**Background**

A firm rents out FPV (first-person view) racing quadcopters for club races and action filming. It wants a rocket-shaped one: a slim body that starts nose up and leans over into fast forward flight. Renters are hard on equipment and change packs themselves between heats. The firm already owns its packs and cameras.

**Goals**

- Static thrust of at least 7 times the flying weight.
- A pack can be flown empty at racing pace in 35 °C air without a heat cut-out.
- A renter changes the pack without tools in under a minute.
- The camera tilts by hand from straight ahead to 55° up, and stays where it is put.
- It starts unaided from hard ground sloping up to 10°. Anything it needs for this is supplied with it.
- Propellers and camera can be changed at the track with hand tools. Motors may go to the workshop.

**Constraints**

- 300 units a year; tooling may be written off over three years.
- Unit cost of at most 600 dollars, without the pack.
- Mass of 715 g, including the pack and any starting equipment.
- Ready to fly, with propellers on, the craft fits a case compartment of 400 × 320 × 320 mm.
- Pack: 22.2 V, 1,300 mAh, 130 A, 78 × 38 × 40 mm, 213 g, with an XT60 plug.
- Camera: 19 mm wide, M2 threads in its sides, M12 lens.
- Design loads: 17 N forward at each of the four motors, and 40 N on the power connector when a pack is plugged in.
- The motors stop when the pilot disarms them or the radio link is lost.
- Used outdoors in dry weather.

The designer's answer:

## What the brief asks of the airframe

I expect about 770 g in the air. Seven times that weight is 7 × 0.77 × 9.81 = 53 N, or 13 N a motor. I aim for 16 N and design the structure for 17 N.

At 64 N the craft accelerates at 64 / 0.77 = 83 m/s². The 213 g pack then pushes back on its seat with 18 N.

The renters' hands are the other load: 40 N on the plug, and pulls on whatever closes the body.

## A body drawn round the pack

| Choice | Taken | Alternative | Why it loses |
|---|---|---|---|
| Pack | lengthwise, 65 mm body | crosswise | 78 × 38 has an 87 mm diagonal; a 90 mm body has 1.9 times the frontal area |
| Propellers | 5.5 inch, motors 150 mm apart | 7 inch | with the same 11 mm between tips, 189 + 178 = 367 mm wide; the case allows 320 |
| Motor mounts | metal cross inside the shell | plastic pods alone | plastic would carry off little of the speed controller's heat |
| Start | separate stand | legs on the craft | about 40 g and their drag would fly every lap |
| Pack access | hinged nose with a pin | screwed-on nose | turning it twists the camera lead, and the horizon depends on where it stops |
| Shells | moulded | sintered nylon | over twice the price at 900 sets in three years |

Four swept fins in an X carry a pod each, with pusher propellers behind. Steering is by differences in thrust, so there are no control surfaces.

The fairings behind the fins run straight into the tail cone. Rear edges that curved into it would pass the blade tips at about 4.6 mm, and perhaps 2 mm when full thrust bends them, and a strike could bring the craft down on someone. With straight edges the cone lies nearest, 106 − 69.5 (blade) − 30.4 (cone) = 6 mm from the bent tips; the bend is still to be measured at full thrust.

## Thrust, and the motors that give it

The motor is a bought 2207 outrunner of 1,950 rpm/V, driving its propeller directly. Its torque constant is 60 / (2π × 1,950) = 4.9 mN m/A. That gives 0.12 N m at 25 A for a whole pack and 0.195 N m at 40 A for seconds. The propeller takes all of the 40 A at 25,000 rpm to make 16 N, so the peak has no torque in reserve.

The controller gives a motor 17.5 V at most. Four motors at 40 A then draw 4 × 40 × 17.5 / 22.2 = 126 A. This would rise as the pack's voltage sags, so the controller holds it to the pack's 130 A. After ten seconds the pack is held to the plug's 60 A.

Each shaft runs in two 684 ball bearings with a static rating of about 180 N. A quarter of that, 45 N, may act along the shaft, so 17 N is light.

## One cross for motors, boards and heat

The cross is 5 mm aluminium 7075-T6. Suppose the shell gave an arm no support. The weakest section is at the keying hole in one arm, 31.7 mm from the axis, where 4.6 mm of width remains:

17 N × 74.4 mm / (4.6 × 5² / 6) = 66 MPa. Doubled at the hole's edge, that is 132 MPa, below the yield of about 500 MPa and the fatigue strength of about 160 MPa.

In fact ribs in the pods take the thrust into the fins. A screw beside each pod holds the arm against pull.

The speed controller sheds an estimated 17 W through a pack and 43 W at the peak. Two aluminium bars with soft pads lead this into the cross. Air enters by eight slots of 3.5 × 14 mm in the flanks and leaves by twenty in the tail.

## Opening the nose without tools

The nose hangs on a 1.5 mm steel dowel below and is locked by a 1.6 mm bronze pin above. A nylon finger, 2.6 × 3 mm and 14 mm long, snaps 0.35 mm into a groove in the pin. With a modulus of 1,700 MPa it presses with 3 × 1,700 × 5.85 × 0.35 / 14³ = 3.8 N. On 45° flanks with friction, the pin takes about 8 N to pull.

With the nose open, the renter unplugs the pack and draws it out by its strap's tail. When the nose shuts, two legs of the camera bracket hold the pack down on its foam pads.

The camera is clamped between two rubber washers, which should give about 0.1 N m. Its 9 g, even if all at the lens face 20 mm out, need 0.009 × 83 × 0.02 = 0.015 N m at full thrust.

## Pieces, materials and processes

| Piece | Material | Process | What the process asks |
|---|---|---|---|
| Middle body, tail, nose | PC-ABS | injection moulding, drilled | half a degree of draft, hollow fins open to the rear |
| Carrier cross | aluminium 7075-T6 | milled from plate, anodised | one set-up, inside corners of 2 mm radius or more |
| Heat bridges | aluminium 6061-T6 | sawn, drilled, tapped | plain bar |
| Battery cradle, camera bracket, stand hub | PA12 | nylon powder printing | no draft, so ducts, clips and slanting sockets are free |
| Locking pin | phosphor bronze | wire bending, ground groove | annealed end for the eye |
| Battery pads | foam | laser cut | flat outline |
| Two circuit boards | FR4 | etched, placed, reflowed | one panel each |

The cost aim decides the shells. With tools spread over three years, moulding costs no more than filament printing and gives a smooth skin. The three nylon pieces would each need a mould with slides, so they are printed.

Bought: motors, propellers, radios, plugs, capacitor, carbon rods for the stand, and fasteners. Packs and cameras are the firm's own.

## Leads, boards and stopping

Two 12 AWG leads run from the panel plug down a duct beside the pack and through the cross. Three leads from each motor lie behind its arm, under the tail's fairings. The camera lead runs below the pack, and two clips guide its slack over the hinge.

Speed controller, flight controller and video transmitter stack on four M3 screws at 30.5 mm. The transmitter's 9 V plug has five ways and the 5 V plugs have four, so it can't be swapped with them.

Disarming, or losing the link, switches the motor bridges off. The power plug is the only isolator.

## A stand that stays on the ground

A 5 mm peg enters the tail's tip. Four legs reach feet 149 mm from the axis, so the edge of their square is 105 mm out. Even with all the craft's mass at the collar's mouth, 382 mm above the floor, it tips only at atan(105 / 382) = 15°.

## Assembly and service

1. Set the inserts and bond the cradle into the middle body.
2. Build motors, heat bridges and boards onto the cross, on the bench.
3. Pass the plug up its duct, push the cross in and screw down its arms.
4. Close the tail with four M2 screws.
5. Slide in the pack, then fit the camera and nose. Propellers go on last.

A propeller comes off with one M5 nut. The camera comes out with its bracket, behind two M2 screws. A motor needs the tail and the cross out, and a soldering iron.

## Check against the brief

The model that follows still has the 5 mm cross. That holds up its release, and so do the buyer's answer on mass and the open weak spots below.

| Target | Verdict |
|---|---|
| Thrust 7 × weight | 64 / 7.6 = 8.4 estimated; to be tested |
| Whole pack at 35 °C | board estimated at about 80 °C; to be tested |
| Pack change under a minute, no tools | no tools needed; time to be tested |
| Tilt 0 to 55° up | range met, 11° down to 63° up; hold to be tested |
| Start on a 10° slope | stands there, as it tips only at 15° or more; take-off to be tested |
| Track repairs with hand tools | met for propellers and camera |
| 300 a year, tools over three years | served by moulding the shells |
| 600 dollars | not costed as a whole, which must be done before release; served by moulded shells, a plate cut in one set-up and printed small pieces |
| 715 g | missed: about 770 g, plus 41 g for the stand, so 96 g over. A 3 mm cross saves 65 × 2 / 5 = 26 g at 66 × (5 / 3)² = 183 MPa, but twice that at the keying hole is too much for fatigue, so the hole must move off the arm, and the heat flow must be worked out again; I know no cheap cure for the other 70 g, so would the buyer take about 785 g? |
| 400 × 320 × 320 mm | met: 348 over lens and aerial, 289 × 289 over the propellers |
| 17 N a motor | met, 132 MPa at the cross's keying hole against 160 MPa |
| 40 N on the plug | met: 20 N a screw × 3.75 mm / (7.7 × 2² / 6) = 15 MPa in its nylon panel, which bears about 45 MPa |
| Motors stop | provided for; to be tested |
| The firm's pack and camera | met: a 39.5 × 44.5 mm bay for the strapped pack, 20.7 mm between cheeks for camera and washers |
| Outdoors in dry weather | the air slots need no seals; dust and sun to be tested |

A weak spot that must change:

- The metal cross, at about 65 g, is part of the excess mass.

Weak spots that stay open:
- The locking pin comes right out and can be lost. It needs a tether, which isn't in the model yet.
- The open nose's stop bears only about 15 N at the tip. A renter can push harder, so it must be made stronger.
- There is no main fuse. The flight controller only warns the pilot of a low pack. A short could start a fire: does the buyer want a fuse?

One I accept:
- Without its stand the craft can't start.

design.py (build123d, millimetres) builds the pieces and their assembly, and ends with product, the parts list, where each made piece names the folder of its shop programs. Its other words: bodies: what moves as one, the first standing still; joins: how the copies of a body hold; joints: a tree, each at 0 in the pose drawn; after: joints that move first; holds_by: the pair that keeps a setting, or hand, or load; stops: copies that meet at the end of a range; followers: pushed along until they touch; cables: drawn only; order: each copy with the way it comes from, and how far; show: about six seconds of the product at work; comes_out: pulls right out; beside: lies by the product; in_place: wound, tied or threaded where it sits; limbs: a latch, tab or flap that bends as part of its piece; yearly: how many are made in a year; spec: the ratings, loads, sizes and flows of such a product; drives: what moves each axis; balances: it walks, flies, swims or balances. Part 1 of 2:

FILE: design.py
import functools
import math

from build123d import *

# Shells are drawn about their own Z, which runs from the seam behind the fins to the nose; their Y is up.

AXIS_HEIGHT = 112.9  # fuselage axis over the lowest blade tip

# Fuselage
TUBE_R = 32.5
WALL = 1.6
BORE_R = TUBE_R - WALL
THIN_WALL = 1.2  # fins, fairings and the collar's rim
DRAFT, RIB_T, LEAD_IN = 0.5, 1, 0.4  # degrees; a rib at its free edge; chamfer at a mouth
TAPER = math.tan(math.radians(DRAFT))
CORNER_R, RIB_ROOT_R = THIN_WALL / 2, WALL / 4  # inside corners of the fins' cells; roots of ribs and bosses
COLLAR_Z, COLLAR_R = 141, 32.2
JOINT_Z, JOINT_GAP = 155, 0.5
WAIST_Z, MOUTH_R = 25, COLLAR_R - THIN_WALL  # the bore is narrowest at its waist
WAIST_R = MOUTH_R - (JOINT_Z - WAIST_Z) * TAPER
NOSE_Z = JOINT_Z + JOINT_GAP
NOSE = ((NOSE_Z, COLLAR_R), (190, 25.6), (222, 6.3))  # (station, radius) on one arc
TAIL_L = 117
TAIL = ((0, TUBE_R), (-59, 23.4), (-TAIL_L, 3.8))
INTAKE_W, INTAKE_L, INTAKE_Z, INTAKE_PITCH = 3.5, 14, 13, 8.5  # four slots a flank
OUTLETS, OUTLET_W, OUTLET_L, OUTLET_Z = 20, 2.3, 13, -65.5
SHUT_OFF = 4  # degrees to the pull at which the tail's cavity and core meet in the outlets
GATE_W, GATE_T = 6, 0.9  # the middle body's gate, on the inner half of its rear rim at the belly
RELIEF_W, RELIEF_DEPTH, RELIEF_LAND = GATE_W + 2, 0.7, 0.5  # a pocket in the tail's rim takes the gate's vestige
SLOT_W, SLOT_TOP = 21, 19.5  # camera slot
SLOT_RIM_R = 0.3  # a feather edge wouldn't fill
TAIL_ROOM_Z, PEG_PLAY, PEG_DEPTH = -109, 0.3, 12  # blind socket in the tail's tip for the stand's peg

# Fins, pods and the fairings behind them
MOTOR_PITCH = 150
MOTOR_R = MOTOR_PITCH / math.sqrt(2)
FIN_ANGLE = 45
FIN_T, FIN_CHORD, FIN_SWEEP = 10, 105, 51
FIN_WEDGE, FIN_EDGE_R, FIN_BLEND_R, ROOT_R = 23, 0.5, 40, 3
FIN_RIBS, FIN_CORE_TAPER, FIN_CORE_EDGE_R, CELL_KNEE = (53, 73), 0.9, 0.7, 4
SLIT_Y, SLIT_L, SLIT_W, SLIT_Z = 58.3, 6.4, 1, 4
POD_R, POD_L, POD_WALL = 12.9, 32, 1.5
POD = ((5, POD_R), (17, 10.6), (POD_L, 0.4))
POD_ROOM_Z, POD_RIB_R = 28, 6
FAIRING_L, FAIRING_TIP, FAIRING_TAPER = 12, 89, 2

# Tail screws, sunk in grooves between the fins
TAIL_SCREW_R, GROOVE_W, GROOVE_L, LUG_T = 28.5, 4.4, 60, 2
BOSS_D = 6
INSERT_D, INSERT_L = 3, 4  # M2 heat-set inserts
M2_CLEAR, M25_CLEAR, M3_CLEAR = 2.2, 2.7, 3.2
M2_MEDIUM, M2_COARSE = 2.4, 2.6  # ISO 273
TONGUE_ANGLES, TONGUE_W, TONGUE_T, TONGUE_H = (112.5, 157.5, 247.5, 337.5), 5, 1.3, 3  # pilot of the tail
KEY_RIB_ANGLE, KEY_RIB_H = 67.5, 2.5  # a rib in the bore meets a tongue unless the tail is the right way round

# Carrier cross
CARRIER_T, CARRIER_PLAY, CARRIER_CORNER_R = 5, 0.15, 2
CARRIER_HUB_R, EAR_R, EAR_W = 26.5, 30.6, 8
ARM_ROOT_W, ARM_TIP_W, ARM_END_R, PAD_R, PAD_HOLE_D = 7.2, 5, 95.8, 11.1, 7
PAD_PLAY = 0.35  # the arms' flanks locate the cross; its pads and screw holes leave room for the shell's shrinkage
ARM_SCREW_R, ARM_EYE_D = 85, 6.4  # each arm is screwed to its fin beside the pod; the motor's leads part round the screw
WINDOW_AT, WINDOW_W, WINDOW_L, WINDOW_R = 20, 7, 16, 3
CAPACITOR_HOLE_D = 15
KEY_R, KEY_D, KEY_L = 31.7, 1.6, 2.5  # a peg in one fin's root lets the carrier in one way only

# Nose tabs and their pins
PIN_D, PIN_Y, PIN_Z, PIN_HALF, PIN_EYE_R, PIN_RETURN, PIN_POINT = 1.6, 29.7, 147, 15.5, 1.6, 3, 0.5
PIN_HOLE_D = 1.7
HINGE_D, HINGE_L, HINGE_HOLE_D = 1.5, 24, 1.6  # a dowel, fast in the collar and free in the tab
TAB_W, TAB_END_Z, TAB_ROOT_R, TAB_PLAY, NOTCH_Z = 6, 144, 2.5, 0.4, 142.8
TAB_INNER_Y, TAB_RIB_Z, TAB_RIB_T, TAB_RIB_X = 24.5, 191, 1.4, 1.8
PIN_LUG_X, PIN_LUG_T, PIN_LUG_Y, PIN_LUG_Z = 4.4, 1.8, 27.2, 153  # a rib on each side of a notch closes the pin's bore
# Detent: a finger of the battery cradle snaps into a groove near the locking pin's eye; the pin then takes about 8 N to pull
DETENT_X, DETENT_DEPTH, DETENT_FLAT = -7.5, 0.35, 0.6
FINGER_W, FINGER_T, FINGER_L, FINGER_Y, FINGER_ROOT_L, NUB_L = 2.6, 3, 14, 28.2, 20, 1.6
CLIP_D, CLIP_BORE, CLIP_MOUTH = 5, 2, 1.2  # two clips guide the camera's lead over the hinge
BODY_CLIP, BODY_CLIP_L, NOSE_CLIP, NOSE_CLIP_L = (9, -25, 135), 18, (5, -18, 160), 6

# Camera: 19 mm micro size with an M12 lens
PIVOT_Z, CAMERA_W, CAMERA_BACK, CAMERA_FRONT = 201, 19, 7, 5
LENS_D, LENS_L, LENS_REACH, BARREL_D, LOCK_RING_D = 14.5, 6, 20, 12, 14
TILT_DOWN, TILT_UP = -11, 63
CAMERA_THREAD_L, CAMERA_SOCKET_Y = 4.4, -5.5
FRICTION_D, FRICTION_T, FRICTION_GAP = 7, 1, 0.85  # rubber washers, squeezed between camera and cheeks: about 0.1 N m
BRACKET_Z, BRACKET_T, BRACKET_W, BRACKET_HOLES, CHEEK_T = 183, 3, 10, 36, 2
FORK_Y, FORK_W, FORK_T, FORK_KNEE = 16, 6, 4, 12  # the bracket's two legs straddle the battery's leads and hold the pack down

# Battery cradle
BATTERY_W, BATTERY_H, BATTERY_L, BATTERY_PLAY = 38, 40, 78, 0.75
BATTERY_X, BATTERY_LEADS_AT = 1, 14  # off the axis, against the weight of the plug and its leads
STRAP_W, STRAP_T, STRAP_TAIL_Y, STRAP_TAIL_L = 20, 1.5, 10, 20
BATTERY_Z = TAB_END_Z - STRAP_T - BATTERY_L
BAY_W, BAY_H, BAY_END_Z = BATTERY_W + 2 * BATTERY_PLAY, BATTERY_H + 2 * (STRAP_T + BATTERY_PLAY), 140
BAY_CORNER_R = 3.5  # leaves a full wall where the bore trims the corners
GLUE_GAP, CRADLE_LEG_W, CRADLE_LEG_T = 0.15, 4.4, 5
FOAM_W, FOAM_L, FOAM_T, FOAM_SQUEEZE, FOAM_X, FOAM_R = 8, 34, 6, 1.5, 14.5, 2
SHELF_T, SHELF_WINDOW = 2.5, (18, 32)
SHELF_Z = BATTERY_Z - (FOAM_T - FOAM_SQUEEZE) - SHELF_T
XT60_W, XT60_T, XT60_L, XT60_MATE, XT60_PITCH = 15.8, 8.2, 16, 7.5, 7.2  # AMASS XT60
XT60_EARS, XT60_EAR_D, XT60_EAR_T, PANEL_T, XT60_PLAY = 20.5, 6.5, 4, 2, 0.25  # XT60E1-M: two M2.5 nuts in its ears
DUCT_X = BATTERY_X - BAY_W / 2 - RIB_T  # wall of the supply leads' duct
XT60_X, XT60_Z = DUCT_X - XT60_PLAY - XT60_T / 2, JOINT_Z - XT60_L  # its mouth is flush with the collar's
RECEIVER_W, RECEIVER_L, RECEIVER_T, RECEIVER_Z = 11, 18, 4, 119
RECEIVER_X = BATTERY_X + BAY_W / 2 + RIB_T + RECEIVER_T
COAX_D, AERIAL_ANGLE, WHIP_X, WHIP_HOLE_D, WHIP_Z = 1.1, -35, 4.9, 1.5, -92

# Motor 2207, measured from its mounting face
MOTOR_BASE_D, MOTOR_BASE_T, MOTOR_HOLES = 25, 3, 16  # M3 in the 16 x 16 cross: 16 between opposite holes
BELL_D, BELL_Z, BELL_CAP_Z, BELL_TOP_Z, PROP_SEAT_Z, SHAFT_END_Z = 27, 6.5, 15.5, 18.4, 20, 34.5
STATOR_D, STATOR_H, STATOR_Z, TEETH, TOOTH_W = 22, 7, 7.5, 12, 1.9
BEARING_TUBE_D, BEARING_BORE, BEARING_D, BEARING_W, BEARING_ZS = 11, 4, 9, 4, (2, 10.5)  # 684
MAGNETS, AIR_GAP, FLUX_RING_T = 14, 0.2, 1.1
SHAFT_D, SHAFT_STEP_Z = 5, 17
LEAD_D, LEAD_Z = 1.7, 4.25

# Propeller 5.5 x 5.2 inch. Rows: radius, chord, angle, leading edge ahead of the radius, its height, thickness
HUB_D, HUB_H = 13.5, 7.5
BLADE = [(5, 8, 40, 3, -1, 2.4), (10, 13, 38, 4.5, -0.2, 2.2), (16, 18, 36, 5.8, 0.8, 1.9), (22, 19, 33, 6.5, 1, 1.7), (32, 17, 29, 7, 0, 1.4),
         (44, 13, 24, 6.6, -1.5, 1.2), (56, 9.5, 20, 5.2, -3, 1), (65, 7.2, 18, 3.4, -4.2, 0.8), (69.5, 3.6, 17, 1, -5.2, 0.6)]
ROTORS = [(135, -1, 87), (45, 1, 75), (315, -1, 89), (225, 1, 89)]  # fin angle, sense seen from the nose, first blade's angle

# Board stack on the 30.5 mm M3 pattern
STACK_PITCH, STACK_SCREW_L, BOARD_T, BOARD_HOLE_D = 30.5, 40, 1.6, 4
NUT_M3_H, GROMMET_D, GROMMET_FRONT, GROMMET_FREE_BACK, SPACER_L = 2.4, 6, 5.4, 3, 5
# The lock nuts go three turns past touching: the grommets' flanges behind the speed controller are squeezed, and press it onto its gap pads
FRONT_SQUEEZE, BACK_SQUEEZE = 0.7, 0.4
GROMMET_BACK = GROMMET_FREE_BACK - BACK_SQUEEZE
GROMMET_L = GROMMET_FRONT + BOARD_T + GROMMET_BACK
ESC_Z = -NUT_M3_H - GROMMET_FRONT - BOARD_T  # rear face of each board
FC_Z = ESC_Z - GROMMET_L + FRONT_SQUEEZE
SPACER_Z = FC_Z - GROMMET_BACK - SPACER_L
VTX_Z = SPACER_Z - BOARD_T
ESC_W, ESC_L, ESC_CORNER_R, ESC_TAB_X, ESC_TAB_W = 40, 47, 5, -23.5, 21
FC_W, FC_CORNER_R = 38, 3.75
VTX_W = 36
PHASE_PITCH, PHASE_Y, PHASE_HOLE_D = 4, 21.6, 1.2
SUPPLY_X, SUPPLY_Y, SUPPLY_HOLE_D, SUPPLY_LEAD_D = -WINDOW_AT, 4.4, 3.2, 4
CAPACITOR_D, CAPACITOR_L, CAPACITOR_Z, CAPACITOR_PITCH, CAPACITOR_LEG_D, CAPACITOR_LEG_HOLE_D = 12.5, 20, -3, 5, 0.6, 0.9
SOCKET_MOUTH, SOCKET_L, SOCKET_H, PLUG_OUT, SOCKET_Y = 18.2, 4.25, 2.9, 2, 6  # JST SH, side entry
USB_W, USB_H, USB_Z = 14, 8.5, FC_Z - 1.65  # window in the belly for a USB-C plug, 12.35 x 6.5
CORE_D, SIGNAL_LEAD_D = 0.7, 1.5
# The flat harness runs straight between two sockets that face each other, so pin 1 meets pin 8: each core's y, signal and colour
HARNESS = [(k - 3.5, *core) for k, core in enumerate((("VBAT", "red"), ("GND", "black"), ("M1", "white"), ("M2", "white"), ("M3", "white"), ("M4", "white"), ("CURRENT", "yellow"), (None, "green")))]
# Two bars lead the transistors' heat through soft pads into the carrier: 43 W at the peak and 17 W for a whole pack leave the board at about 80 C
BRIDGE_L, BRIDGE_W, BRIDGE_H, BRIDGE_Y, BRIDGE_SCREW_PITCH, GAP_PAD_T = 23, 4, 7, 13, 14, 1

# Launch stand, measured from the point where its legs' axes meet
ROD_D, LEG_ANGLE, LEG_L, PEG_TOP = 5, 55, 170, 16  # the peg holds the tail and its aerial clear of the hub
STAND_SOCKET_D, STAND_SOCKET_L, STAND_COLUMN_D, STAND_WEB_T, STAND_TOP, STAND_BOTTOM, STAND_CUP_D = 10, 49, 9, 4, 2, -32, 11
ROD_HOLE_D, LEG_START, PEG_L = 5.2, 12, 43
STAND_AT = (-300, 150)

FROM_BASE = (Align.CENTER, Align.CENTER, Align.MIN)
FROM_TOP = (Align.CENTER, Align.CENTER, Align.MAX)
OUTWARD = (Align.MIN, Align.CENTER)


def polar(r, angle):
    return r * math.cos(math.radians(angle)), r * math.sin(math.radians(angle))


def skin_radius(profile, z, wall=0):
    arc = Edge.make_three_point_arc(*[(r, 0, station) for station, r in profile])
    return arc.arc_center.X + math.sqrt((arc.radius - wall) ** 2 - (z - arc.arc_center.Z) ** 2)


def ogive(profile, wall=0, ends=None):
    """The body of revolution under an arc; with a wall, the room inside it."""
    first, last = ends or (profile[0][0], profile[-1][0])
    points = [(skin_radius(profile, z, wall), z) for z in (first, (first + last) / 2, last)]
    with BuildPart() as body:
        with BuildSketch(Plane.XZ):
            with BuildLine():
                ThreePointArc(*points)
                Polyline(points[-1], (0, last), (0, first), points[0])
            make_face()
        revolve(axis=Axis.Z)
    return body.part


def turned(*outline):
    """A round part from its half section, as (radius, height)."""
    with BuildPart() as body:
        with BuildSketch(Plane.XZ):
            Polygon(*outline, align=None)
        revolve(axis=Axis.Z)
    return body.part


def rib_roots(room):
    """The edges along which ribs and bosses meet the wall of a round room."""
    wall, *others = room.faces().sort_by(SortBy.AREA, reverse=True)
    return [e for face in others for e in face.edges() if e in wall.edges() and abs((e % 0.5).Z) > 0.5]


def fin_cells(edge_z):
    """The cells between a fin's ribs, seen from the side; each meets the swept edge squarely. At the tube that edge lies at edge_z."""
    run, drop = polar(1, FIN_SWEEP)
    sides = [TUBE_R, *(r + side * RIB_T / 2 for r in FIN_RIBS for side in (-1, 1)), ARM_SCREW_R - BOSS_D / 2, ARM_SCREW_R + BOSS_D / 2, MOTOR_R]
    with BuildSketch() as cells:
        for inner, outer in zip(sides[::2], sides[1::2]):
            knee_z = edge_z - (inner - TUBE_R) * drop / run - CELL_KNEE
            knee_r, top = inner + knee_z * TAPER, knee_z + CELL_KNEE * run
            Polygon((inner, 0), (outer, 0), (outer - top * TAPER, top), (knee_r + CELL_KNEE * drop, top), (knee_r, knee_z), align=None)
            fillet(cells.vertices().sort_by_distance((knee_r, knee_z))[0], CELL_KNEE / 2)
    return cells.sketch


def fin_solid(wall=0):
    """One fin along X: a wedge behind the swept edge, flat further back; with a wall, the hollow in it."""
    run, drop = polar(1, FIN_SWEEP)
    along, back = Vector(run, 0, -drop), Vector(-drop, 0, -run)
    slope = math.atan2(FIN_T / 2 - FIN_EDGE_R, FIN_WEDGE)
    apex = (wall - FIN_EDGE_R) / math.sin(slope) + FIN_EDGE_R
    half, depth = FIN_T / 2 - wall, FIN_CHORD * run
    narrowing = (depth - FIN_WEDGE) * math.tan(math.radians(FIN_CORE_TAPER)) if wall else 0
    shoulder = apex + (half - narrowing) / math.tan(slope)
    inner = TUBE_R - 8
    with BuildPart() as fin:
        with BuildSketch(Plane(Vector(TUBE_R, 0, FIN_CHORD) - along * 15, x_dir=back, z_dir=along)) as section:
            Polygon((apex, 0), (shoulder, narrowing - half), (depth + 8, -half), (depth + 8, half), (shoulder, half - narrowing), align=None)
            fillet(section.vertices().group_by(Axis.X)[1], FIN_BLEND_R)
            fillet(section.vertices().sort_by(Axis.X)[0], FIN_CORE_EDGE_R if wall else FIN_EDGE_R)
        extrude(amount=2 * FIN_CHORD)
        with BuildSketch(Plane.XZ):
            if wall:
                add(fin_cells(FIN_CHORD - (apex + FIN_CORE_EDGE_R / math.sin(slope) - FIN_CORE_EDGE_R) / run))
            else:
                Polygon((inner, 0), (MOTOR_R, 0), (MOTOR_R, 2 * FIN_CHORD), (inner + 2 * FIN_CHORD * TAPER, 2 * FIN_CHORD), align=None)
        extrude(amount=FIN_T, both=True, mode=Mode.INTERSECT)
        if wall:
            ribs = fin.faces().filter_by(lambda f: abs(f.normal_at().X) > 0.99 and f.center().X < MOTOR_R - POD_R)
            fillet([e for rib in ribs for e in rib.edges() if abs((e % 0.5).Z) > 0.5], CORNER_R)
    return fin.part


def pod_solid():
    with BuildPart() as pod:
        add(ogive(POD))
        Cone(POD_R + 2 * POD[0][0] * TAPER, POD_R, POD[0][0], align=FROM_BASE)
    return pod.part


def pod_room():
    """Hollow for the motor screws' heads, between three ribs that take the thrust."""
    with BuildPart() as room:
        add(ogive(POD, POD_WALL, (CARRIER_T, POD_ROOM_Z)))
        with BuildSketch(Plane.XY.offset(CARRIER_T)):
            with PolarLocations(POD_RIB_R, 3, -90, 270):
                SlotOverall(POD_R, RIB_T, align=OUTWARD)
        extrude(amount=POD_L, taper=-DRAFT, mode=Mode.SUBTRACT)
        fillet(rib_roots(room.part), RIB_ROOT_R)
    return room.part


def carrier_outline(pad_r=PAD_R):
    with BuildSketch() as arm:
        Polygon((CARRIER_HUB_R - 2, -ARM_ROOT_W / 2), (ARM_END_R, -ARM_TIP_W / 2), (ARM_END_R, ARM_TIP_W / 2), (CARRIER_HUB_R - 2, ARM_ROOT_W / 2), align=None)
        with Locations((MOTOR_R, 0)):
            Circle(pad_r)
        with Locations((ARM_SCREW_R, 0)):
            Circle(ARM_EYE_D / 2)
    with BuildSketch() as outline:
        with PolarLocations(0, 2):
            Rectangle(2 * TUBE_R, EAR_W, rotation=90)
            Rectangle(2 * TUBE_R, EAR_W)
        Circle(EAR_R, mode=Mode.INTERSECT)
        Circle(CARRIER_HUB_R)
        with PolarLocations(0, 4, FIN_ANGLE):
            add(arm.sketch)
        fillet(outline.vertices().filter_by(lambda v: math.hypot(v.X, v.Y) < MOTOR_R and min(abs(v.X), abs(v.Y)) > 1), CARRIER_CORNER_R)
    return outline.sketch


def tab_outline(play, end_z):
    """A nose tab seen from outside, flaring into the rim; with play, its notch."""
    half, rim = TAB_W / 2 + play, NOSE_Z - play * JOINT_GAP / TAB_PLAY
    tip = half - 2 * (rim - end_z) * TAPER
    with BuildSketch() as tab:
        Polygon((-tip, end_z), (tip, end_z), (half, rim), (half + 4, rim), (half + 4, rim + 1), (-half - 4, rim + 1), (-half - 4, rim), (-half, rim), align=None)
        fillet(tab.vertices().filter_by(lambda v: abs(v.Y - rim) < 0.01 and abs(v.X) < half + 1), TAB_ROOT_R)
    return tab.sketch


def insert_hole(depth):
    """Seat of an insert, and a tapered pin that cores the boss out behind it."""
    r, seat = INSERT_D / 2, INSERT_L + 1
    return turned((0, 0), (r, 0), (r, seat), (r - 2 * (depth - seat) * TAPER, depth), (0, depth))


def pin_hole(y, d):
    with BuildPart() as hole:
        with BuildSketch(Plane.YZ):
            with Locations((y, PIN_Z)):
                Circle(d / 2)
        extrude(amount=TUBE_R, both=True)
    return hole.part


def lead_clip(length, slit):
    """A sleeve with flared ends and a slit toward the given angle: the camera's lead is pressed in, and slides in it."""
    r = CLIP_BORE / 2
    with BuildPart() as clip:
        add(turned((r + LEAD_IN, 0), (CLIP_D / 2, 0), (CLIP_D / 2, length), (r + LEAD_IN, length), (r, length - LEAD_IN), (r, LEAD_IN)))
        with BuildSketch():
            Rectangle(CLIP_D, CLIP_MOUTH, rotation=slit, align=OUTWARD)
        extrude(amount=length, mode=Mode.SUBTRACT)
    return clip.part


@functools.cache
def middle_skin():
    """Tube, collar, fins and pods as one solid."""
    with BuildPart() as skin:
        add(turned((0, 0), (TUBE_R, 0), (TUBE_R, COLLAR_Z), (COLLAR_R, COLLAR_Z), (COLLAR_R, JOINT_Z), (0, JOINT_Z)))
        with PolarLocations(0, 4, FIN_ANGLE):
            add(fin_solid())
        fillet([e for e in skin.edges() if abs(math.hypot((p := e @ 0.5).X, p.Y) - TUBE_R) < 0.01 and 1 < p.Z < FIN_CHORD + 1 and abs(p.Y) > 1], ROOT_R)
        with PolarLocations(MOTOR_R, 4, FIN_ANGLE):
            add(pod_solid())
    return skin.part


@functools.cache
def rear_room():
    """Bore behind the waist with the bosses of the tail screws, hollow fins and pods, and the carrier's pocket."""
    with BuildPart() as room:
        Cone(BORE_R, WAIST_R, WAIST_Z, align=FROM_BASE)
        with BuildSketch(Plane.XY.offset(CARRIER_T)):
            with PolarLocations(TAIL_SCREW_R + 2, 4):
                SlotCenterToCenter(4, BOSS_D)
        extrude(amount=WAIST_Z, taper=-DRAFT, mode=Mode.SUBTRACT)
        with BuildSketch():
            with PolarLocations(BORE_R - KEY_RIB_H, 1, KEY_RIB_ANGLE):
                Rectangle(2 * KEY_RIB_H, RIB_T, align=OUTWARD)
        extrude(amount=WAIST_Z, taper=-DRAFT, mode=Mode.SUBTRACT)
        fillet(rib_roots(room.part), RIB_ROOT_R)
        with Locations((0, 0, CARRIER_T)), PolarLocations(TAIL_SCREW_R, 4):
            add(insert_hole(WAIST_Z - CARRIER_T - 2))
        with PolarLocations(0, 4, FIN_ANGLE):
            add(fin_solid(THIN_WALL))
        with PolarLocations(MOTOR_R, 4, FIN_ANGLE):
            add(pod_room())
        with Locations((0, 0, CARRIER_T)), PolarLocations(ARM_SCREW_R, 4, FIN_ANGLE):
            add(insert_hole(16))
        with BuildSketch():
            add(carrier_outline(PAD_R + PAD_PLAY - CARRIER_PLAY))
            offset(amount=CARRIER_PLAY + 2 * CARRIER_T * TAPER)
        extrude(amount=CARRIER_T, taper=2 * DRAFT)
        with Locations((*KEY_HOLE, CARRIER_T)):
            Cone(KEY_D / 2 - 0.1, KEY_D / 2, KEY_L, align=FROM_TOP, mode=Mode.SUBTRACT)
    return room.part


@functools.cache
def front_room():
    """Bore ahead of the waist with the pins' four ribs, and the notches in its mouth."""
    with BuildPart() as room:
        with Locations((0, 0, WAIST_Z)):
            Cone(WAIST_R, MOUTH_R, JOINT_Z - WAIST_Z, align=FROM_BASE)
        with BuildSketch(Plane.XY.offset(PIN_LUG_Z)):
            with GridLocations(2 * PIN_LUG_X, PIN_LUG_Y + TUBE_R, 2, 2):
                Rectangle(PIN_LUG_T, TUBE_R - PIN_LUG_Y)
        extrude(amount=WAIST_Z - PIN_LUG_Z, taper=-DRAFT, mode=Mode.SUBTRACT)
        fillet(rib_roots(room.part), RIB_ROOT_R)
        with BuildSketch(Plane.XZ):
            add(tab_outline(TAB_PLAY, NOTCH_Z))
            split(bisect_by=Plane.XZ.offset(-JOINT_Z))
        extrude(amount=TUBE_R + 1, both=True)
        with BuildSketch(Plane.YZ.rotated((0, 0, AERIAL_ANGLE)).offset(BORE_R - 2)):  # for the receiver's aerial
            with Locations((0, JOINT_Z)):
                SlotOverall(7, 3.5, rotation=90)
            split(bisect_by=Plane.XZ.offset(-JOINT_Z))
        extrude(amount=4.5)
    return room.part


def side_openings(angle):
    """Slits beside the pods, as seen from one side; the two flanks have air intakes too."""
    side = Plane.YZ.rotated((0, 0, angle))
    with BuildPart() as openings:
        if angle % 180 == 0:
            with BuildSketch(side):
                with Locations((0, INTAKE_Z)), GridLocations(INTAKE_PITCH, 0, 4, 1):
                    SlotOverall(INTAKE_L, INTAKE_W, rotation=90)
            extrude(amount=TUBE_R + 1)
            Cylinder(WAIST_R - 0.2, WAIST_Z, align=FROM_BASE, mode=Mode.SUBTRACT)
        with BuildSketch(side.offset(SLIT_Y)):
            with Locations((-SLIT_Y, SLIT_Z), (SLIT_Y, SLIT_Z)):
                SlotOverall(SLIT_L, SLIT_W)
        extrude(amount=FIN_T + 2)
    return openings.part


@functools.cache
def make_middle_body():
    with BuildPart() as body:
        add(middle_skin())
        for angle in range(0, 360, 90):
            add(side_openings(angle), mode=Mode.SUBTRACT)
        add(rear_room(), mode=Mode.SUBTRACT)
        add(front_room(), mode=Mode.SUBTRACT)
        add(pin_hole(PIN_Y, PIN_HOLE_D), mode=Mode.SUBTRACT)
        add(pin_hole(-PIN_Y, HINGE_HOLE_D), mode=Mode.SUBTRACT)
    return body.part


def detent_finger():
    """Its nub lies in the pin's groove without strain, so the nylon doesn't creep. Its root is glued to the bore."""
    root, tip = PIN_Z - FINGER_L, PIN_Y - PIN_D / 2 + DETENT_DEPTH
    half, flank = DETENT_FLAT / 2, (FINGER_W - DETENT_FLAT) / 2
    with BuildPart() as finger:
        with Locations((DETENT_X + FINGER_W / 2, BAY_H / 2, root)):
            Box(2 * FINGER_W, TUBE_R - BAY_H / 2, FINGER_ROOT_L, align=(Align.MAX, Align.MIN, Align.MAX))
        with Locations((DETENT_X, FINGER_Y, root)):
            Box(FINGER_W, FINGER_T, FINGER_L + NUB_L / 2, align=(Align.CENTER, Align.MAX, Align.MIN))
        with BuildSketch(Plane((DETENT_X, 0, PIN_Z))):
            Polygon((-half - flank, FINGER_Y), (half + flank, FINGER_Y), (half + flank, tip - flank), (half, tip), (-half, tip), (-half - flank, tip - flank), align=None)
        extrude(amount=NUB_L / 2, both=True)
    return finger.part


def make_battery_cradle():
    """Four walls and a shelf round the pack. Behind the walls run the ducts: supply at -X, receiver at +X, camera at -Y.
    Two legs stand on the tail screws' bosses, between the pins' ribs."""
    with BuildPart() as cradle:
        with BuildSketch(Plane.XY.offset(SHELF_Z)):
            with Locations((BATTERY_X, 0)):
                Rectangle(BAY_W + 2 * RIB_T, 2 * TUBE_R)
                Rectangle(BAY_W, 2 * TUBE_R, mode=Mode.SUBTRACT)
                Rectangle(BAY_W, BAY_H + 2 * RIB_T)
                RectangleRounded(*SHELF_WINDOW, 4, mode=Mode.SUBTRACT)
        extrude(amount=BAY_END_Z - SHELF_Z)
        with BuildSketch(Plane((BATTERY_X, 0, SHELF_Z + SHELF_T))):
            RectangleRounded(BAY_W, BAY_H, BAY_CORNER_R)
        extrude(amount=BAY_END_Z, mode=Mode.SUBTRACT)
        with BuildSketch(Plane.XY.offset(WAIST_Z)):
            with GridLocations(0, BAY_H + CRADLE_LEG_T, 1, 2):
                Rectangle(CRADLE_LEG_W, CRADLE_LEG_T)
        extrude(amount=BATTERY_Z - WAIST_Z)
        with Locations((DUCT_X, 0, BAY_END_Z)):
            Box(RIB_T, 2 * TUBE_R, JOINT_Z - BAY_END_Z, align=(Align.MIN, Align.CENTER, Align.MIN))  # the supply's duct runs on to the mouth
        with BuildSketch(Plane.XY.offset(JOINT_Z)):  # panel for the power plug
            with Locations((DUCT_X, 0)):
                Rectangle(TUBE_R, 2 * TUBE_R, align=(Align.MAX, Align.CENTER))
            with Locations((XT60_X, 0)):
                Rectangle(XT60_T + 2 * XT60_PLAY, XT60_W + 2 * XT60_PLAY, mode=Mode.SUBTRACT)
                SlotCenterToCenter(XT60_EARS, M25_CLEAR, rotation=90, mode=Mode.SUBTRACT)
        extrude(amount=-PANEL_T)
        with BuildSketch(Plane.XY.offset(JOINT_Z)):  # cheeks under the panel, which are glued to the bore
            with Locations((DUCT_X, 0)):
                Rectangle(TUBE_R, 2 * TUBE_R, align=(Align.MAX, Align.CENTER))
                Rectangle(TUBE_R, XT60_EARS + XT60_EAR_D + 4 * XT60_PLAY, align=(Align.MAX, Align.CENTER), mode=Mode.SUBTRACT)
        extrude(amount=-XT60_L)
        add(detent_finger())
        with Locations(BODY_CLIP):
            add(lead_clip(BODY_CLIP_L, 180))
        with Locations((0, 0, WAIST_Z)):
            Cone(WAIST_R - GLUE_GAP, MOUTH_R - GLUE_GAP, JOINT_Z - WAIST_Z, align=FROM_BASE, mode=Mode.INTERSECT)
    return cradle.part


def fairing_solid(wall=0):
    """The pointed back of one fin, straight into the tail cone to clear the blade tips; with a wall, the channel for the motor leads."""
    half, start = FIN_T / 2 - wall, FAIRING_TIP + 5
    rise, flare = polar(30, FAIRING_TAPER)
    past = 1 if wall else 0
    with BuildPart() as fairing:
        with BuildLine(Plane.XZ) as trailing_edge:
            Line((start, -FAIRING_L), (20, -FAIRING_L))
        with BuildSketch(Plane.YZ.offset(start)) as section:
            with BuildLine():
                point = (0, -FAIRING_L - 1 + 1.6 * wall)
                TangentArc((half, 0), point, tangent=(-flare, -rise))
                TangentArc((-half, 0), point, tangent=(flare, -rise))
                Polyline((half, 0), (half + flare, rise), (-half - flare, rise), (-half, 0))
            make_face()
            fillet(section.vertices().sort_by(Axis.Y)[0], 1.5 - wall / 2)
        sweep(path=trailing_edge.wire())
        with BuildSketch(Plane.XZ):
            Polygon((15, 0), (FAIRING_TIP - FAIRING_L + past, 0), (FAIRING_TIP + 3 + past, -FAIRING_L - 3), (FAIRING_TIP + 3, -60), (15, -60), align=None)
        extrude(amount=FIN_T, both=True, mode=Mode.INTERSECT)
    return fairing.part


def screw_grooves(wall=0):
    with BuildPart() as grooves:
        with BuildSketch(Plane.XY.offset(0 if wall else -LUG_T)):
            with PolarLocations(TAIL_SCREW_R + 5, 4):
                SlotCenterToCenter(10, GROOVE_W + 2 * wall)
        extrude(amount=-GROOVE_L, taper=-DRAFT)
    return grooves.part


@functools.cache
def tail_skin():
    """Cone and fairings as one solid, with the screws' grooves."""
    with BuildPart() as skin:
        add(ogive(TAIL))
        with PolarLocations(0, 4, FIN_ANGLE):
            add(fairing_solid())
        cone = skin.faces().sort_by(SortBy.AREA)[-1]
        fillet([e for e in cone.edges() if -45 < (e @ 0.5).Z < -0.01 and abs((e @ 0.5).Y) > 1], ROOT_R)
        add(screw_grooves(), mode=Mode.SUBTRACT)
    return skin.part


def tongues():
    """Four ribs that run out of the cone's wall into the middle body's bore."""
    outer, foot = BORE_R - 0.3, -20
    with BuildPart() as pilots:
        with BuildSketch(Plane.XY.offset(TONGUE_H)):
            with Locations(*[Rot(0, 0, angle) * Pos(outer - TONGUE_T, 0) for angle in TONGUE_ANGLES]):
                Rectangle(4, TONGUE_W, align=OUTWARD)
        extrude(amount=foot, taper=-DRAFT)
        add(turned((0, foot), (TUBE_R, foot), (TUBE_R, 0), (outer, 0), (outer, TONGUE_H - 0.5), (outer - 0.5, TONGUE_H), (0, TONGUE_H)), mode=Mode.INTERSECT)
    return pilots.part


def peg_socket():
    mouth = (ROD_D + PEG_PLAY) / 2
    return turned((0, -TAIL_L), (mouth, -TAIL_L), (mouth - PEG_DEPTH * TAPER, PEG_DEPTH - TAIL_L), (0, PEG_DEPTH - TAIL_L))


@functools.cache
def tail_room():
    boss = (ROD_D + PEG_PLAY) / 2 + THIN_WALL
    with BuildPart() as room:
        add(ogive(TAIL, WALL, (0, TAIL_ROOM_Z)))
        add(screw_grooves(THIN_WALL), mode=Mode.SUBTRACT)
        add(tongues(), mode=Mode.SUBTRACT)
        with Locations((0, 0, -TAIL_L)):
            Cone(boss + 2 * PEG_DEPTH * TAPER, boss, PEG_DEPTH + THIN_WALL, align=FROM_BASE, mode=Mode.SUBTRACT)
        with PolarLocations(0, 4, FIN_ANGLE):
            add(fairing_solid(THIN_WALL))
        with PolarLocations(TAIL_SCREW_R, 4):
            Cylinder(M2_MEDIUM / 2, LUG_T, align=FROM_TOP)
        with BuildSketch():  # relief for the vestige of the middle body's gate
            Circle(TUBE_R - RELIEF_LAND)
            Circle(EAR_R, mode=Mode.SUBTRACT)
            Rectangle(TUBE_R, RELIEF_W, rotation=-90, align=OUTWARD, mode=Mode.INTERSECT)
        extrude(amount=-RELIEF_DEPTH)
    return room.part


def outlets(side):
    """The outer (1) or inner (-1) half of the air outlets; each widens the way its half of the mould leaves."""
    narrow, wide, end = OUTLET_W / 2, OUTLET_W / 2 + 2 * OUTLET_L * TAPER, side * OUTLET_L / 2
    middle = Plane((skin_radius(TAIL, OUTLET_Z, WALL / 2), 0, OUTLET_Z), x_dir=(0, 1, 0), z_dir=(1, 0, -math.tan(math.radians(SHUT_OFF))))
    with BuildPart() as slot:
        with BuildSketch(middle) as outline:
            Polygon((-narrow, end), (-wide, -end), (wide, -end), (narrow, end), align=None)
            fillet(outline.vertices(), 0.8)
        extrude(amount=5, dir=middle.z_dir * side)
    with BuildPart() as slots:
        with PolarLocations(0, OUTLETS, 180 / OUTLETS):
            add(slot.part)
    return slots.part


def usb_window():
    with BuildPart() as window:
        with BuildSketch(Plane.XZ.offset(FC_W / 2 + 3)):
            with Locations((0, USB_Z)):
                RectangleRounded(USB_W, USB_H, 2)
        extrude(amount=TUBE_R - FC_W / 2, taper=-2 * DRAFT)
    return window.part


@functools.cache
def make_tail():
    with BuildPart() as tail:
        add(tail_skin())
        add(tail_room(), mode=Mode.SUBTRACT)
        add(outlets(1), mode=Mode.SUBTRACT)
        add(outlets(-1), mode=Mode.SUBTRACT)
        add(usb_window(), mode=Mode.SUBTRACT)
        add(peg_socket(), mode=Mode.SUBTRACT)
        add(split(tongues(), Plane.XY, mode=Mode.PRIVATE))
        with Locations((WHIP_X, 0, -TAIL_L)):
            Cylinder(WHIP_HOLE_D / 2, PEG_DEPTH, align=FROM_BASE, mode=Mode.SUBTRACT)  # way out for the video aerial
    return tail.part


def nose_tabs():
    """Two tabs below the rim, each stiffened by two ribs that run on inside."""
    tip, root = TAB_RIB_T / 2, TAB_RIB_T / 2 + (TAB_RIB_Z - TAB_END_Z) * TAPER
    inner = COLLAR_R - WALL
    in_wall = [(skin_radius(NOSE, z, WALL / 2), z) for z in (NOSE_Z + (TAB_RIB_Z - NOSE_Z) * k / 3 for k in range(4))]
    with BuildPart() as ribs:
        with BuildSketch(Plane.XZ):
            with GridLocations(2 * TAB_RIB_X, 0, 2, 1):
                Polygon((-tip, TAB_END_Z), (tip, TAB_END_Z), (root, TAB_RIB_Z), (-root, TAB_RIB_Z), align=None)
        extrude(amount=TUBE_R, both=True)
        with BuildSketch(Plane.YZ, Plane.YZ.rotated((0, 0, 180))):
            Polygon((TAB_INNER_Y, TAB_END_Z), (inner + WALL / 2, TAB_END_Z), *in_wall, (TAB_INNER_Y - 0.5, TAB_RIB_Z), align=None)
        extrude(amount=TAB_W, both=True, mode=Mode.INTERSECT)
    with BuildPart() as tabs:
        with BuildSketch(Plane.XZ):
            add(tab_outline(0, TAB_END_Z))
        extrude(amount=TUBE_R, both=True)
        add(turned((inner + 0.3, TAB_END_Z), (COLLAR_R - 0.3, TAB_END_Z), (COLLAR_R - 0.1, NOSE_Z), (inner + 0.1, NOSE_Z)), mode=Mode.INTERSECT)
        add(ribs.part)
    return tabs.part


def nose_skin():
    """The ogive with the camera's slot."""
    with BuildPart() as skin:
        add(ogive(NOSE))
        with BuildSketch(Plane.XY.offset(PIVOT_Z - 4)):
            with Locations((0, (SLOT_TOP - SLOT_W / 2) / 2)):
                SlotOverall(SLOT_TOP + SLOT_W / 2 - 0.4, SLOT_W - 0.4, rotation=90)
        extrude(amount=30, taper=-2 * DRAFT, mode=Mode.SUBTRACT)
        fillet([e for e in skin.faces().sort_by(SortBy.AREA)[-1].edges() if e.bounding_box().min.Z > BRACKET_Z], SLOT_RIM_R)
    return skin.part


def nose_room():
    seat = BRACKET_Z + BRACKET_T
    with BuildPart() as room:
        add(ogive(NOSE, WALL, (NOSE_Z, NOSE[-1][0] - 3)))
        add(nose_tabs(), mode=Mode.SUBTRACT)
        with BuildSketch(Plane.XY.offset(seat)):
            with PolarLocations(BRACKET_HOLES / 2, 2):
                Rectangle(8, 3, align=OUTWARD)
        extrude(amount=30, taper=-2 * DRAFT, mode=Mode.SUBTRACT)
        with Locations((0, 0, seat)), PolarLocations(BRACKET_HOLES / 2, 2):
            Cone(BOSS_D / 2, BOSS_D / 2 + 60 * TAPER, 30, align=FROM_BASE, mode=Mode.SUBTRACT)  # bosses for the camera bracket
            add(insert_hole(14))
    return room.part


@functools.cache
def make_nose():
    with BuildPart() as nose:
        add(nose_skin())
        add(nose_room(), mode=Mode.SUBTRACT)
        add(split(nose_tabs(), Plane.XY.offset(NOSE_Z), Keep.BOTTOM, mode=Mode.PRIVATE))
        add(pin_hole(PIN_Y, PIN_HOLE_D), mode=Mode.SUBTRACT)
        add(pin_hole(-PIN_Y, HINGE_HOLE_D), mode=Mode.SUBTRACT)
    return nose.part


def make_camera_bracket():
    height, inside = PIVOT_Z - BRACKET_Z, CAMERA_W / 2 + FRICTION_GAP
    with BuildPart() as bracket:
        with BuildSketch():
            SlotCenterToCenter(BRACKET_HOLES, BRACKET_W)
        extrude(amount=BRACKET_T)
        with BuildSketch(Plane.YZ.offset(inside), Plane.YZ.offset(-inside - CHEEK_T)):
            Rectangle(BRACKET_W, height, align=(Align.CENTER, Align.MIN))
            with Locations((0, height)):
                Circle(BRACKET_W / 2)
                Circle(M2_CLEAR / 2, mode=Mode.SUBTRACT)
        extrude(amount=CHEEK_T)
        fillet([e for e in bracket.edges().filter_by(Axis.Y) if abs(e.center().Z - BRACKET_T) < 0.01], 1.5)
        with PolarLocations(BRACKET_HOLES / 2, 2):
            Hole(M2_CLEAR / 2)
        with BuildSketch(Plane.YZ):  # the fork
            foot, outside = BATTERY_Z + BATTERY_L + STRAP_T - BRACKET_Z, FORK_Y + FORK_T
            Polygon((0, BRACKET_T), (0, -BRACKET_T), (BRACKET_W / 2, -BRACKET_T), (FORK_Y, -FORK_KNEE - BRACKET_T), (FORK_Y, foot), (outside, foot), (outside, -FORK_KNEE), (BRACKET_W / 2, BRACKET_T), align=None)
            mirror(about=Plane.YZ)
        extrude(amount=FORK_W / 2, both=True)
        Box(BRACKET_HOLES - BOSS_D, BRACKET_W, BRACKET_T, align=FROM_TOP)  # stiffens the plate between its screws
        with Locations(Pos(NOSE_CLIP) * Pos(0, 0, -BRACKET_Z)):
            add(lead_clip(NOSE_CLIP_L, 0))
    return bracket.part


def make_carrier():  # 7075-T6 is as stiff and strong as carbon plate, and is the speed controller's heat sink too
    with BuildPart() as carrier:
        with BuildSketch():
            add(carrier_outline())
            with PolarLocations(WINDOW_AT, 4):
                RectangleRounded(WINDOW_W, WINDOW_L, WINDOW_R, mode=Mode.SUBTRACT)
        extrude(amount=CARRIER_T)
        Hole(CAPACITOR_HOLE_D / 2)
        with Locations(*STACK_HOLES, *MOTOR_SCREWS):
            Hole(M3_CLEAR / 2)
        with Locations(*MOTOR_AXES):
            Hole(PAD_HOLE_D / 2)
        with Locations(*TAIL_SCREWS, *BRIDGE_SCREWS, KEY_HOLE):
            Hole(M2_MEDIUM / 2)
        with Locations(*ARM_SCREWS):
            Hole(M2_COARSE / 2)
    return carrier.part


def make_heat_bridge():
    with BuildPart() as bar:
        Box(BRIDGE_L, BRIDGE_W, BRIDGE_H, align=FROM_TOP)
        with GridLocations(BRIDGE_SCREW_PITCH, 0, 2, 1):
            Hole(1)  # M2
    return bar.part


def rod_hole(d, depth):
    """A blind hole with a lead-in, from its mouth along +Z."""
    return turned((0, 0), (d / 2 + LEAD_IN, 0), (d / 2, LEAD_IN), (d / 2, depth), (0, depth))

def make_stand_hub():
    """Four sockets for the legs, each on a web to the column that holds the peg."""
    mouth = Vector(*polar(STAND_SOCKET_L, LEG_ANGLE - 90))
    lip = mouth + Vector(*polar(STAND_SOCKET_D / 2 - 1, LEG_ANGLE - 180))
    with BuildPart() as web:
        with BuildSketch(Plane.XZ):
            Polygon((0, 0), (0, STAND_BOTTOM), (lip.X, lip.Y), (mouth.X, mouth.Y), align=None)
        extrude(amount=STAND_WEB_T / 2, both=True)
    with BuildPart() as hub:
        Cylinder(STAND_COLUMN_D / 2, -STAND_BOTTOM, align=FROM_TOP)
        with PolarLocations(0, 4, FIN_ANGLE):
            add(web.part)
        with Locations(*LEGS):
            Cylinder(STAND_SOCKET_D / 2, STAND_SOCKET_L, align=FROM_BASE)
        split(bisect_by=Plane.XY.offset(STAND_TOP), keep=Keep.BOTTOM)
        with Locations((0, 0, STAND_TOP)):
            Cone(ROD_HOLE_D / 2 + 1, STAND_CUP_D / 2, 2 * STAND_TOP, align=FROM_TOP, mode=Mode.SUBTRACT)  # cup round the peg
        with Locations(*[leg * Pos(0, 0, STAND_SOCKET_L) * AFT for leg in LEGS]):
            add(rod_hole(ROD_HOLE_D, STAND_SOCKET_L - LEG_START), mode=Mode.SUBTRACT)
        with Locations(Pos(0, 0, -STAND_TOP) * AFT):
            add(rod_hole(ROD_HOLE_D, PEG_L - PEG_TOP - STAND_TOP), mode=Mode.SUBTRACT)
    return hub.part


def pin_groove():
    """The detent's groove, as (radius, x)."""
    r, half = PIN_D / 2, DETENT_FLAT / 2
    return [(r, DETENT_X - half - DETENT_DEPTH), (r - DETENT_DEPTH, DETENT_X - half), (r - DETENT_DEPTH, DETENT_X + half), (r, DETENT_X + half + DETENT_DEPTH)]


def make_locking_pin():
    with BuildPart() as pin:
        with BuildLine() as path:
            shank = Line((PIN_HALF, 0), (-PIN_HALF, 0))
            eye = JernArc(shank @ 1, shank % 1, PIN_EYE_R, 180)
            PolarLine(eye @ 1, PIN_RETURN, 0)
        with BuildSketch(Plane.YZ.offset(PIN_HALF)):
            Circle(PIN_D / 2)
        sweep(path=path.wire())
        chamfer(pin.faces().sort_by(Axis.X)[-1].edges(), PIN_POINT)
        with BuildSketch():
            Polygon(*[(x, r) for r, x in pin_groove()], (DETENT_X, PIN_D), align=None)
        revolve(axis=Axis.X, mode=Mode.SUBTRACT)
    return pin.part


def make_battery_pad():
    with BuildPart() as pad:
        with BuildSketch():
            RectangleRounded(FOAM_W, FOAM_L, FOAM_R)
        extrude(amount=FOAM_T)
    return pad.part


def make_speed_controller():
    with BuildPart() as board:
        with BuildSketch() as outline:
            RectangleRounded(ESC_W, ESC_L, ESC_CORNER_R)
            with Locations((ESC_TAB_X, 0)):
                Rectangle(-ESC_TAB_X, ESC_TAB_W, align=OUTWARD)  # for the supply leads
            fillet(outline.vertices().filter_by(lambda v: abs(abs(v.Y) - ESC_TAB_W / 2) < 0.01), 1.5)
        extrude(amount=BOARD_T)
        for places, d in ((STACK_HOLES, BOARD_HOLE_D), (PHASE_PADS, PHASE_HOLE_D), (SUPPLY_PADS, SUPPLY_HOLE_D), (CAPACITOR_LEGS, CAPACITOR_LEG_HOLE_D)):
            with Locations(*places):
                Hole(d / 2)
    return board.part


def make_flight_controller():
    with BuildPart() as board:
        with BuildSketch():
            RectangleRounded(FC_W, FC_W, FC_CORNER_R)
        extrude(amount=BOARD_T)
        with Locations(*STACK_HOLES):
            Hole(BOARD_HOLE_D / 2)
    return board.part


# Bought: the motor, part by part. Its leads leave toward -X.

def make_motor_base():
    top, tube_r, seat_r = BEARING_ZS[1] + BEARING_W, BEARING_TUBE_D / 2, BEARING_D / 2
    with BuildPart() as base:
        with BuildSketch():
            Circle(MOTOR_BASE_D / 2)
            with PolarLocations(MOTOR_BASE_D / 2 + 0.2, 16, 11.25):
                Circle(1.1, mode=Mode.SUBTRACT)
            with PolarLocations(8.5, 4):
                RectangleRounded(4, 6, 1.5, mode=Mode.SUBTRACT)
            with PolarLocations(MOTOR_HOLES / 2, 4, 45):
                Circle(1.5, mode=Mode.SUBTRACT)
        extrude(amount=MOTOR_BASE_T)
        Cylinder(tube_r, top, align=FROM_BASE)
        add(turned((0, 0), (seat_r, 0), (seat_r, BEARING_ZS[0] + BEARING_W), (seat_r - 0.7, BEARING_ZS[0] + BEARING_W), (seat_r - 0.7, BEARING_ZS[1]),
                   (seat_r, BEARING_ZS[1]), (seat_r, top), (0, top)), mode=Mode.SUBTRACT)
    return base.part


def make_motor_stator():
    with BuildPart() as stator:
        with BuildSketch(Plane.XY.offset(STATOR_Z)):
            Circle(BEARING_TUBE_D / 2 + 1.1)
            with PolarLocations(0, TEETH):
                Rectangle(STATOR_D / 2, TOOTH_W, align=OUTWARD)
            with PolarLocations(STATOR_D / 2 - 0.9, TEETH):
                Rectangle(1, 4.6, align=OUTWARD)
            Circle(STATOR_D / 2, mode=Mode.INTERSECT)
            Circle(BEARING_TUBE_D / 2, mode=Mode.SUBTRACT)
        extrude(amount=STATOR_H)
    return stator.part


def make_motor_winding():
    middle, inner = STATOR_Z + STATOR_H / 2, BEARING_TUBE_D / 2
    with BuildPart() as coil:
        for r, width, height in ((inner + 1.2, 3.3, 9.6), (STATOR_D / 2 - 1, 4.7, 10.8)):
            with BuildSketch(Plane.YZ.offset(r)):
                with Locations((0, middle)):
                    RectangleRounded(width, height, 1.4)
        loft()
        with Locations((0, 0, middle)):
            Box(STATOR_D, TOOTH_W, STATOR_H, mode=Mode.SUBTRACT)
    with BuildPart() as winding:
        add(turned((inner + 0.2, 5.5), (inner + 1.9, 5.5), (inner + 1.9, 6.9), (inner + 0.2, 6.9)))  # wires from coil to coil
        with PolarLocations(0, TEETH):
            add(coil.part)
    return winding.part


def make_motor_lead_sleeve():
    with BuildPart() as sleeve:
        with BuildSketch(Plane.YZ.offset(-BELL_D / 2)):
            with Locations((0, LEAD_Z)):
                SlotOverall(3 * LEAD_D + 1, 2 * (LEAD_Z - MOTOR_BASE_T))
        extrude(amount=7)
    return sleeve.part


def make_motor_bearing_outer_ring():
    r = BEARING_D / 2
    return turned((r - 0.7, 0), (r, 0), (r, BEARING_W), (r - 0.7, BEARING_W), (r - 0.7, BEARING_W - 0.3), (r - 1.6, BEARING_W - 0.3), (r - 1.6, 0.3), (r - 0.7, 0.3))


def make_motor_bearing_inner_ring():
    r = BEARING_BORE / 2
    return turned((r, 0), (r + 0.8, 0), (r + 0.8, BEARING_W), (r, BEARING_W))


def make_motor_shaft():
    r, stud, foot = BEARING_BORE / 2, SHAFT_D / 2, BEARING_ZS[0]
    return turned((0, foot + 5), (1, foot + 5), (1, foot), (r, foot), (r, SHAFT_STEP_Z), (stud, SHAFT_STEP_Z), (stud, SHAFT_END_Z - 0.5), (stud - 0.5, SHAFT_END_Z), (0, SHAFT_END_Z))


def make_motor_shaft_washer():
    return turned((1.1, BEARING_ZS[0] - 0.4), (2.8, BEARING_ZS[0] - 0.4), (2.8, BEARING_ZS[0]), (1.1, BEARING_ZS[0]))


def make_motor_shaft_screw():
    seat = BEARING_ZS[0] - 0.4
    return turned((0, seat - 1.3), (1.6, seat - 1.3), (2.4, seat - 0.5), (2.4, seat), (1, seat), (1, seat + 4), (0, seat + 4))


def make_motor_flux_ring():
    r = BELL_D / 2
    return turned((r - FLUX_RING_T, BELL_Z), (r, BELL_Z), (r, BELL_CAP_Z), (r - FLUX_RING_T, BELL_CAP_Z))


def make_motor_magnet():
    with BuildPart() as magnet:
        with BuildSketch(Plane.XY.offset(STATOR_Z)):
            Circle(BELL_D / 2 - FLUX_RING_T)
            Circle(STATOR_D / 2 + AIR_GAP, mode=Mode.SUBTRACT)
            Rectangle(BELL_D, 4.2, align=OUTWARD, mode=Mode.INTERSECT)
        extrude(amount=STATOR_H)
    return magnet.part


def make_motor_bell():
    r, spigot, foot, ceiling = BELL_D / 2, BELL_D / 2 - FLUX_RING_T, STATOR_Z + STATOR_H, BELL_TOP_Z - 1.5
    with BuildPart() as bell:
        add(turned((BEARING_BORE / 2, foot), (2.8, foot), (4.5, ceiling), (r - 2.3, ceiling), (r - 1.8, foot), (spigot, foot), (spigot, BELL_CAP_Z), (r, BELL_CAP_Z), (r, BELL_CAP_Z + 1),
                   (r - 1.6, BELL_TOP_Z), (6, BELL_TOP_Z), (5, PROP_SEAT_Z), (SHAFT_D / 2, PROP_SEAT_Z), (SHAFT_D / 2, SHAFT_STEP_Z), (BEARING_BORE / 2, SHAFT_STEP_Z)))
        with BuildSketch(Plane.XY.offset(ceiling - 0.1)) as windows:
            Circle(r - 2.5)
            Circle(6.3, mode=Mode.SUBTRACT)
            with PolarLocations(0, 5):
                Rectangle(r, 2.2, align=OUTWARD, mode=Mode.SUBTRACT)  # spokes
            fillet(windows.vertices(), 1.3)
        extrude(amount=2, mode=Mode.SUBTRACT)
    return bell.part


# Bought: propellers, drawn with the side that faces the nose up

def blade_section(r, chord, angle, lead, rise, thick, sense):
    across, along = polar(1, angle)
    camber, edge = 0.04 * chord, 0.15

    def at(u, v):
        return r, sense * (lead - u * chord * across - v * along), rise - u * chord * along + v * across

    back, face = ([at(0, 0), at(0.06, 0.3 * (camber + side * thick)), at(0.35, camber + side * thick / 2), at(0.7, 0.8 * camber + side * 0.35 * thick), at(1, side * edge)] for side in (1, -1))
    return Face(Wire([Edge.make_spline(back), Edge.make_line(back[-1], face[-1]), Edge.make_spline(face[::-1])]))


def propeller(sense):
    with BuildPart() as blade:
        loft([blade_section(*row, sense) for row in BLADE])
    with BuildPart() as prop:
        Cylinder(HUB_D / 2, HUB_H, align=FROM_TOP)
        with PolarLocations(0, 3):
            add(blade.part)
        Hole(SHAFT_D / 2 + 0.05)
    return prop.part


def make_clockwise_propeller():
    return propeller(-1)


def make_anticlockwise_propeller():
    return propeller(1)


# Bought: camera, about its pivot

def make_camera():
    with BuildPart() as camera:
        with BuildSketch(Plane.XY.offset(-CAMERA_BACK)):
            RectangleRounded(CAMERA_W, CAMERA_W, 2.5)
        extrude(amount=CAMERA_BACK + CAMERA_FRONT)
        chamfer(camera.edges().group_by(Axis.Z)[-1], 1.2)
        Cylinder(LOCK_RING_D / 2 + 0.5, CAMERA_FRONT + 3, align=FROM_BASE)
        with Locations((0, 0, 2)):
            Cylinder(BARREL_D / 2, LENS_REACH, align=FROM_BASE, mode=Mode.SUBTRACT)
        with Locations(Plane.YZ.offset(CAMERA_W / 2), Plane.ZY.offset(CAMERA_W / 2)):
            Hole(1, CAMERA_THREAD_L)
        with Locations(CAMERA_SOCKET):
            add(socket_body(4), mode=Mode.SUBTRACT)
    return camera.part


def make_camera_lens():
    head = LENS_REACH - LENS_L
    with BuildPart() as lens:
        add(turned((0, 2), (BARREL_D / 2, 2), (BARREL_D / 2, head - 1), (LENS_D / 2, head), (LENS_D / 2, LENS_REACH - 0.4), (LENS_D / 2 - 0.4, LENS_REACH),
                   (LENS_D / 2 - 1.2, LENS_REACH), (LENS_D / 2 - 1.2, LENS_REACH - 1.5), (0, LENS_REACH - 1.5)))
        with BuildSketch(Plane.XY.offset(CAMERA_FRONT + 3)):
            Circle(LOCK_RING_D / 2)
            with PolarLocations(LOCK_RING_D / 2, 30):
                Rectangle(0.5, 0.5, rotation=45, mode=Mode.SUBTRACT)  # knurled lock ring
        extrude(amount=2.5)
    return lens.part


def make_camera_glass():
    r = LENS_D / 2 - 1.2
    with BuildPart() as glass:
        with BuildSketch(Plane.XZ):
            with BuildLine():
                Polyline((0, LENS_REACH), (0, LENS_REACH - 1.5), (r, LENS_REACH - 1.5), (r, LENS_REACH - 0.7))
                TangentArc((0, LENS_REACH), (r, LENS_REACH - 0.7), tangent=(1, 0))
            make_face()
        revolve(axis=Axis.Z)
    return glass.part


# Bought: supply and radios but for the aerials

def make_battery():
    with BuildPart() as pack:
        Box(BATTERY_W, BATTERY_H, BATTERY_L, align=FROM_BASE)
        fillet(pack.edges(), 2)
        with Locations((-BATTERY_LEADS_AT, 0, BATTERY_L)):
            Box(4.1, 19.8, 7.5, align=FROM_BASE)  # balance plug, JST XH with seven ways
        with Locations((-BATTERY_LEADS_AT, 0, BATTERY_L + 7.5)), GridLocations(0, 2.5, 1, 7):
            Box(1.4, 1.4, 4, align=FROM_TOP, mode=Mode.SUBTRACT)
    return pack.part


def make_battery_strap():
    """Closed round the pack before that goes in; its tail stands out of the mouth, to draw the pack by."""
    with BuildPart() as strap:
        with BuildSketch(Plane.YZ):
            with Locations((0, BATTERY_L / 2)):
                RectangleRounded(BATTERY_H + 2 * STRAP_T, BATTERY_L + 2 * STRAP_T, 2 + STRAP_T)
                RectangleRounded(BATTERY_H, BATTERY_L, 2, mode=Mode.SUBTRACT)
            with Locations((STRAP_TAIL_Y, BATTERY_L + STRAP_T)):
                Rectangle(STRAP_T, STRAP_TAIL_L, align=(Align.CENTER, Align.MIN))
        extrude(amount=STRAP_W / 2, both=True)
    return strap.part


def xt60_outline(wall=0):
    with BuildSketch() as outline:
        Rectangle(XT60_T - 2 * wall, XT60_W - 2 * wall)
        chamfer(outline.vertices().group_by(Axis.Y)[0], 2.4 - wall / 2)  # keys the minus side
    return outline.sketch


def make_power_plug():
    with BuildPart() as plug:
        extrude(xt60_outline(), amount=XT60_L)
        with BuildSketch(Plane.XY.offset(XT60_L - PANEL_T)):
            SlotCenterToCenter(XT60_EARS, XT60_EAR_D, rotation=90)
            with GridLocations(0, XT60_EARS, 1, 2):
                Circle(1.25, mode=Mode.SUBTRACT)  # M2.5
        extrude(amount=-XT60_EAR_T)
        extrude(Plane.XY.offset(XT60_L - XT60_MATE) * xt60_outline(0.8), amount=XT60_MATE, mode=Mode.SUBTRACT)
        with Locations((0, 0, XT60_L - XT60_MATE)), GridLocations(0, XT60_PITCH, 1, 2):
            Cylinder(1.75, XT60_MATE - 1, align=FROM_BASE)
    return plug.part


def make_battery_plug():
    with BuildPart() as plug:
        extrude(xt60_outline(0.8), amount=XT60_MATE)
        extrude(Plane.XY.offset(XT60_MATE) * xt60_outline(), amount=XT60_L - XT60_MATE)
        with GridLocations(0, XT60_PITCH, 1, 2):
            Cylinder(1.75, XT60_MATE, align=FROM_BASE, mode=Mode.SUBTRACT)
    return plug.part


def make_gap_pad():
    with BuildPart() as pad:
        Box(BRIDGE_L, BRIDGE_W, GAP_PAD_T, align=FROM_TOP)
    return pad.part


def make_capacitor_sleeve():
    bore, outside = CAPACITOR_D / 2 - 0.1, CAPACITOR_HOLE_D / 2 + 0.1
    return turned((bore, 0), (outside, 0), (outside, CARRIER_T), (bore, CARRIER_T))


def make_capacitor():
    with BuildPart() as can:
        Cylinder(CAPACITOR_D / 2, CAPACITOR_L, align=FROM_BASE)
        fillet(can.edges().filter_by(GeomType.CIRCLE), 0.8)
        with Locations(*CAPACITOR_LEGS):
            Cylinder(CAPACITOR_LEG_D / 2, CAPACITOR_Z - ESC_Z + 1, align=FROM_TOP)
    return can.part


def socket_body(ways):
    with BuildPart() as socket:
        Box(SOCKET_L, ways + 2, SOCKET_H, align=(Align.MAX, Align.CENTER, Align.MIN))
    return socket.part


def mated_plug(ways):
    """A JST SH plug in its side-entry socket: the mouth at the origin, the leads toward +X."""
    with BuildPart() as plug:
        add(socket_body(ways))
        with Locations((0, 0, SOCKET_H / 2)):
            Box(PLUG_OUT, ways + 1, SOCKET_H - 0.8, align=(Align.MIN, Align.CENTER, Align.CENTER))
        with Locations((PLUG_OUT - 0.4, 0, SOCKET_H / 2)):
            Box(0.8, ways + 2.6, SOCKET_H - 0.8)  # grips
    return plug.part


def make_harness_plug():
    return mated_plug(8)


def make_signal_plug():
    return mated_plug(4)


def make_video_plug():
    return mated_plug(5)
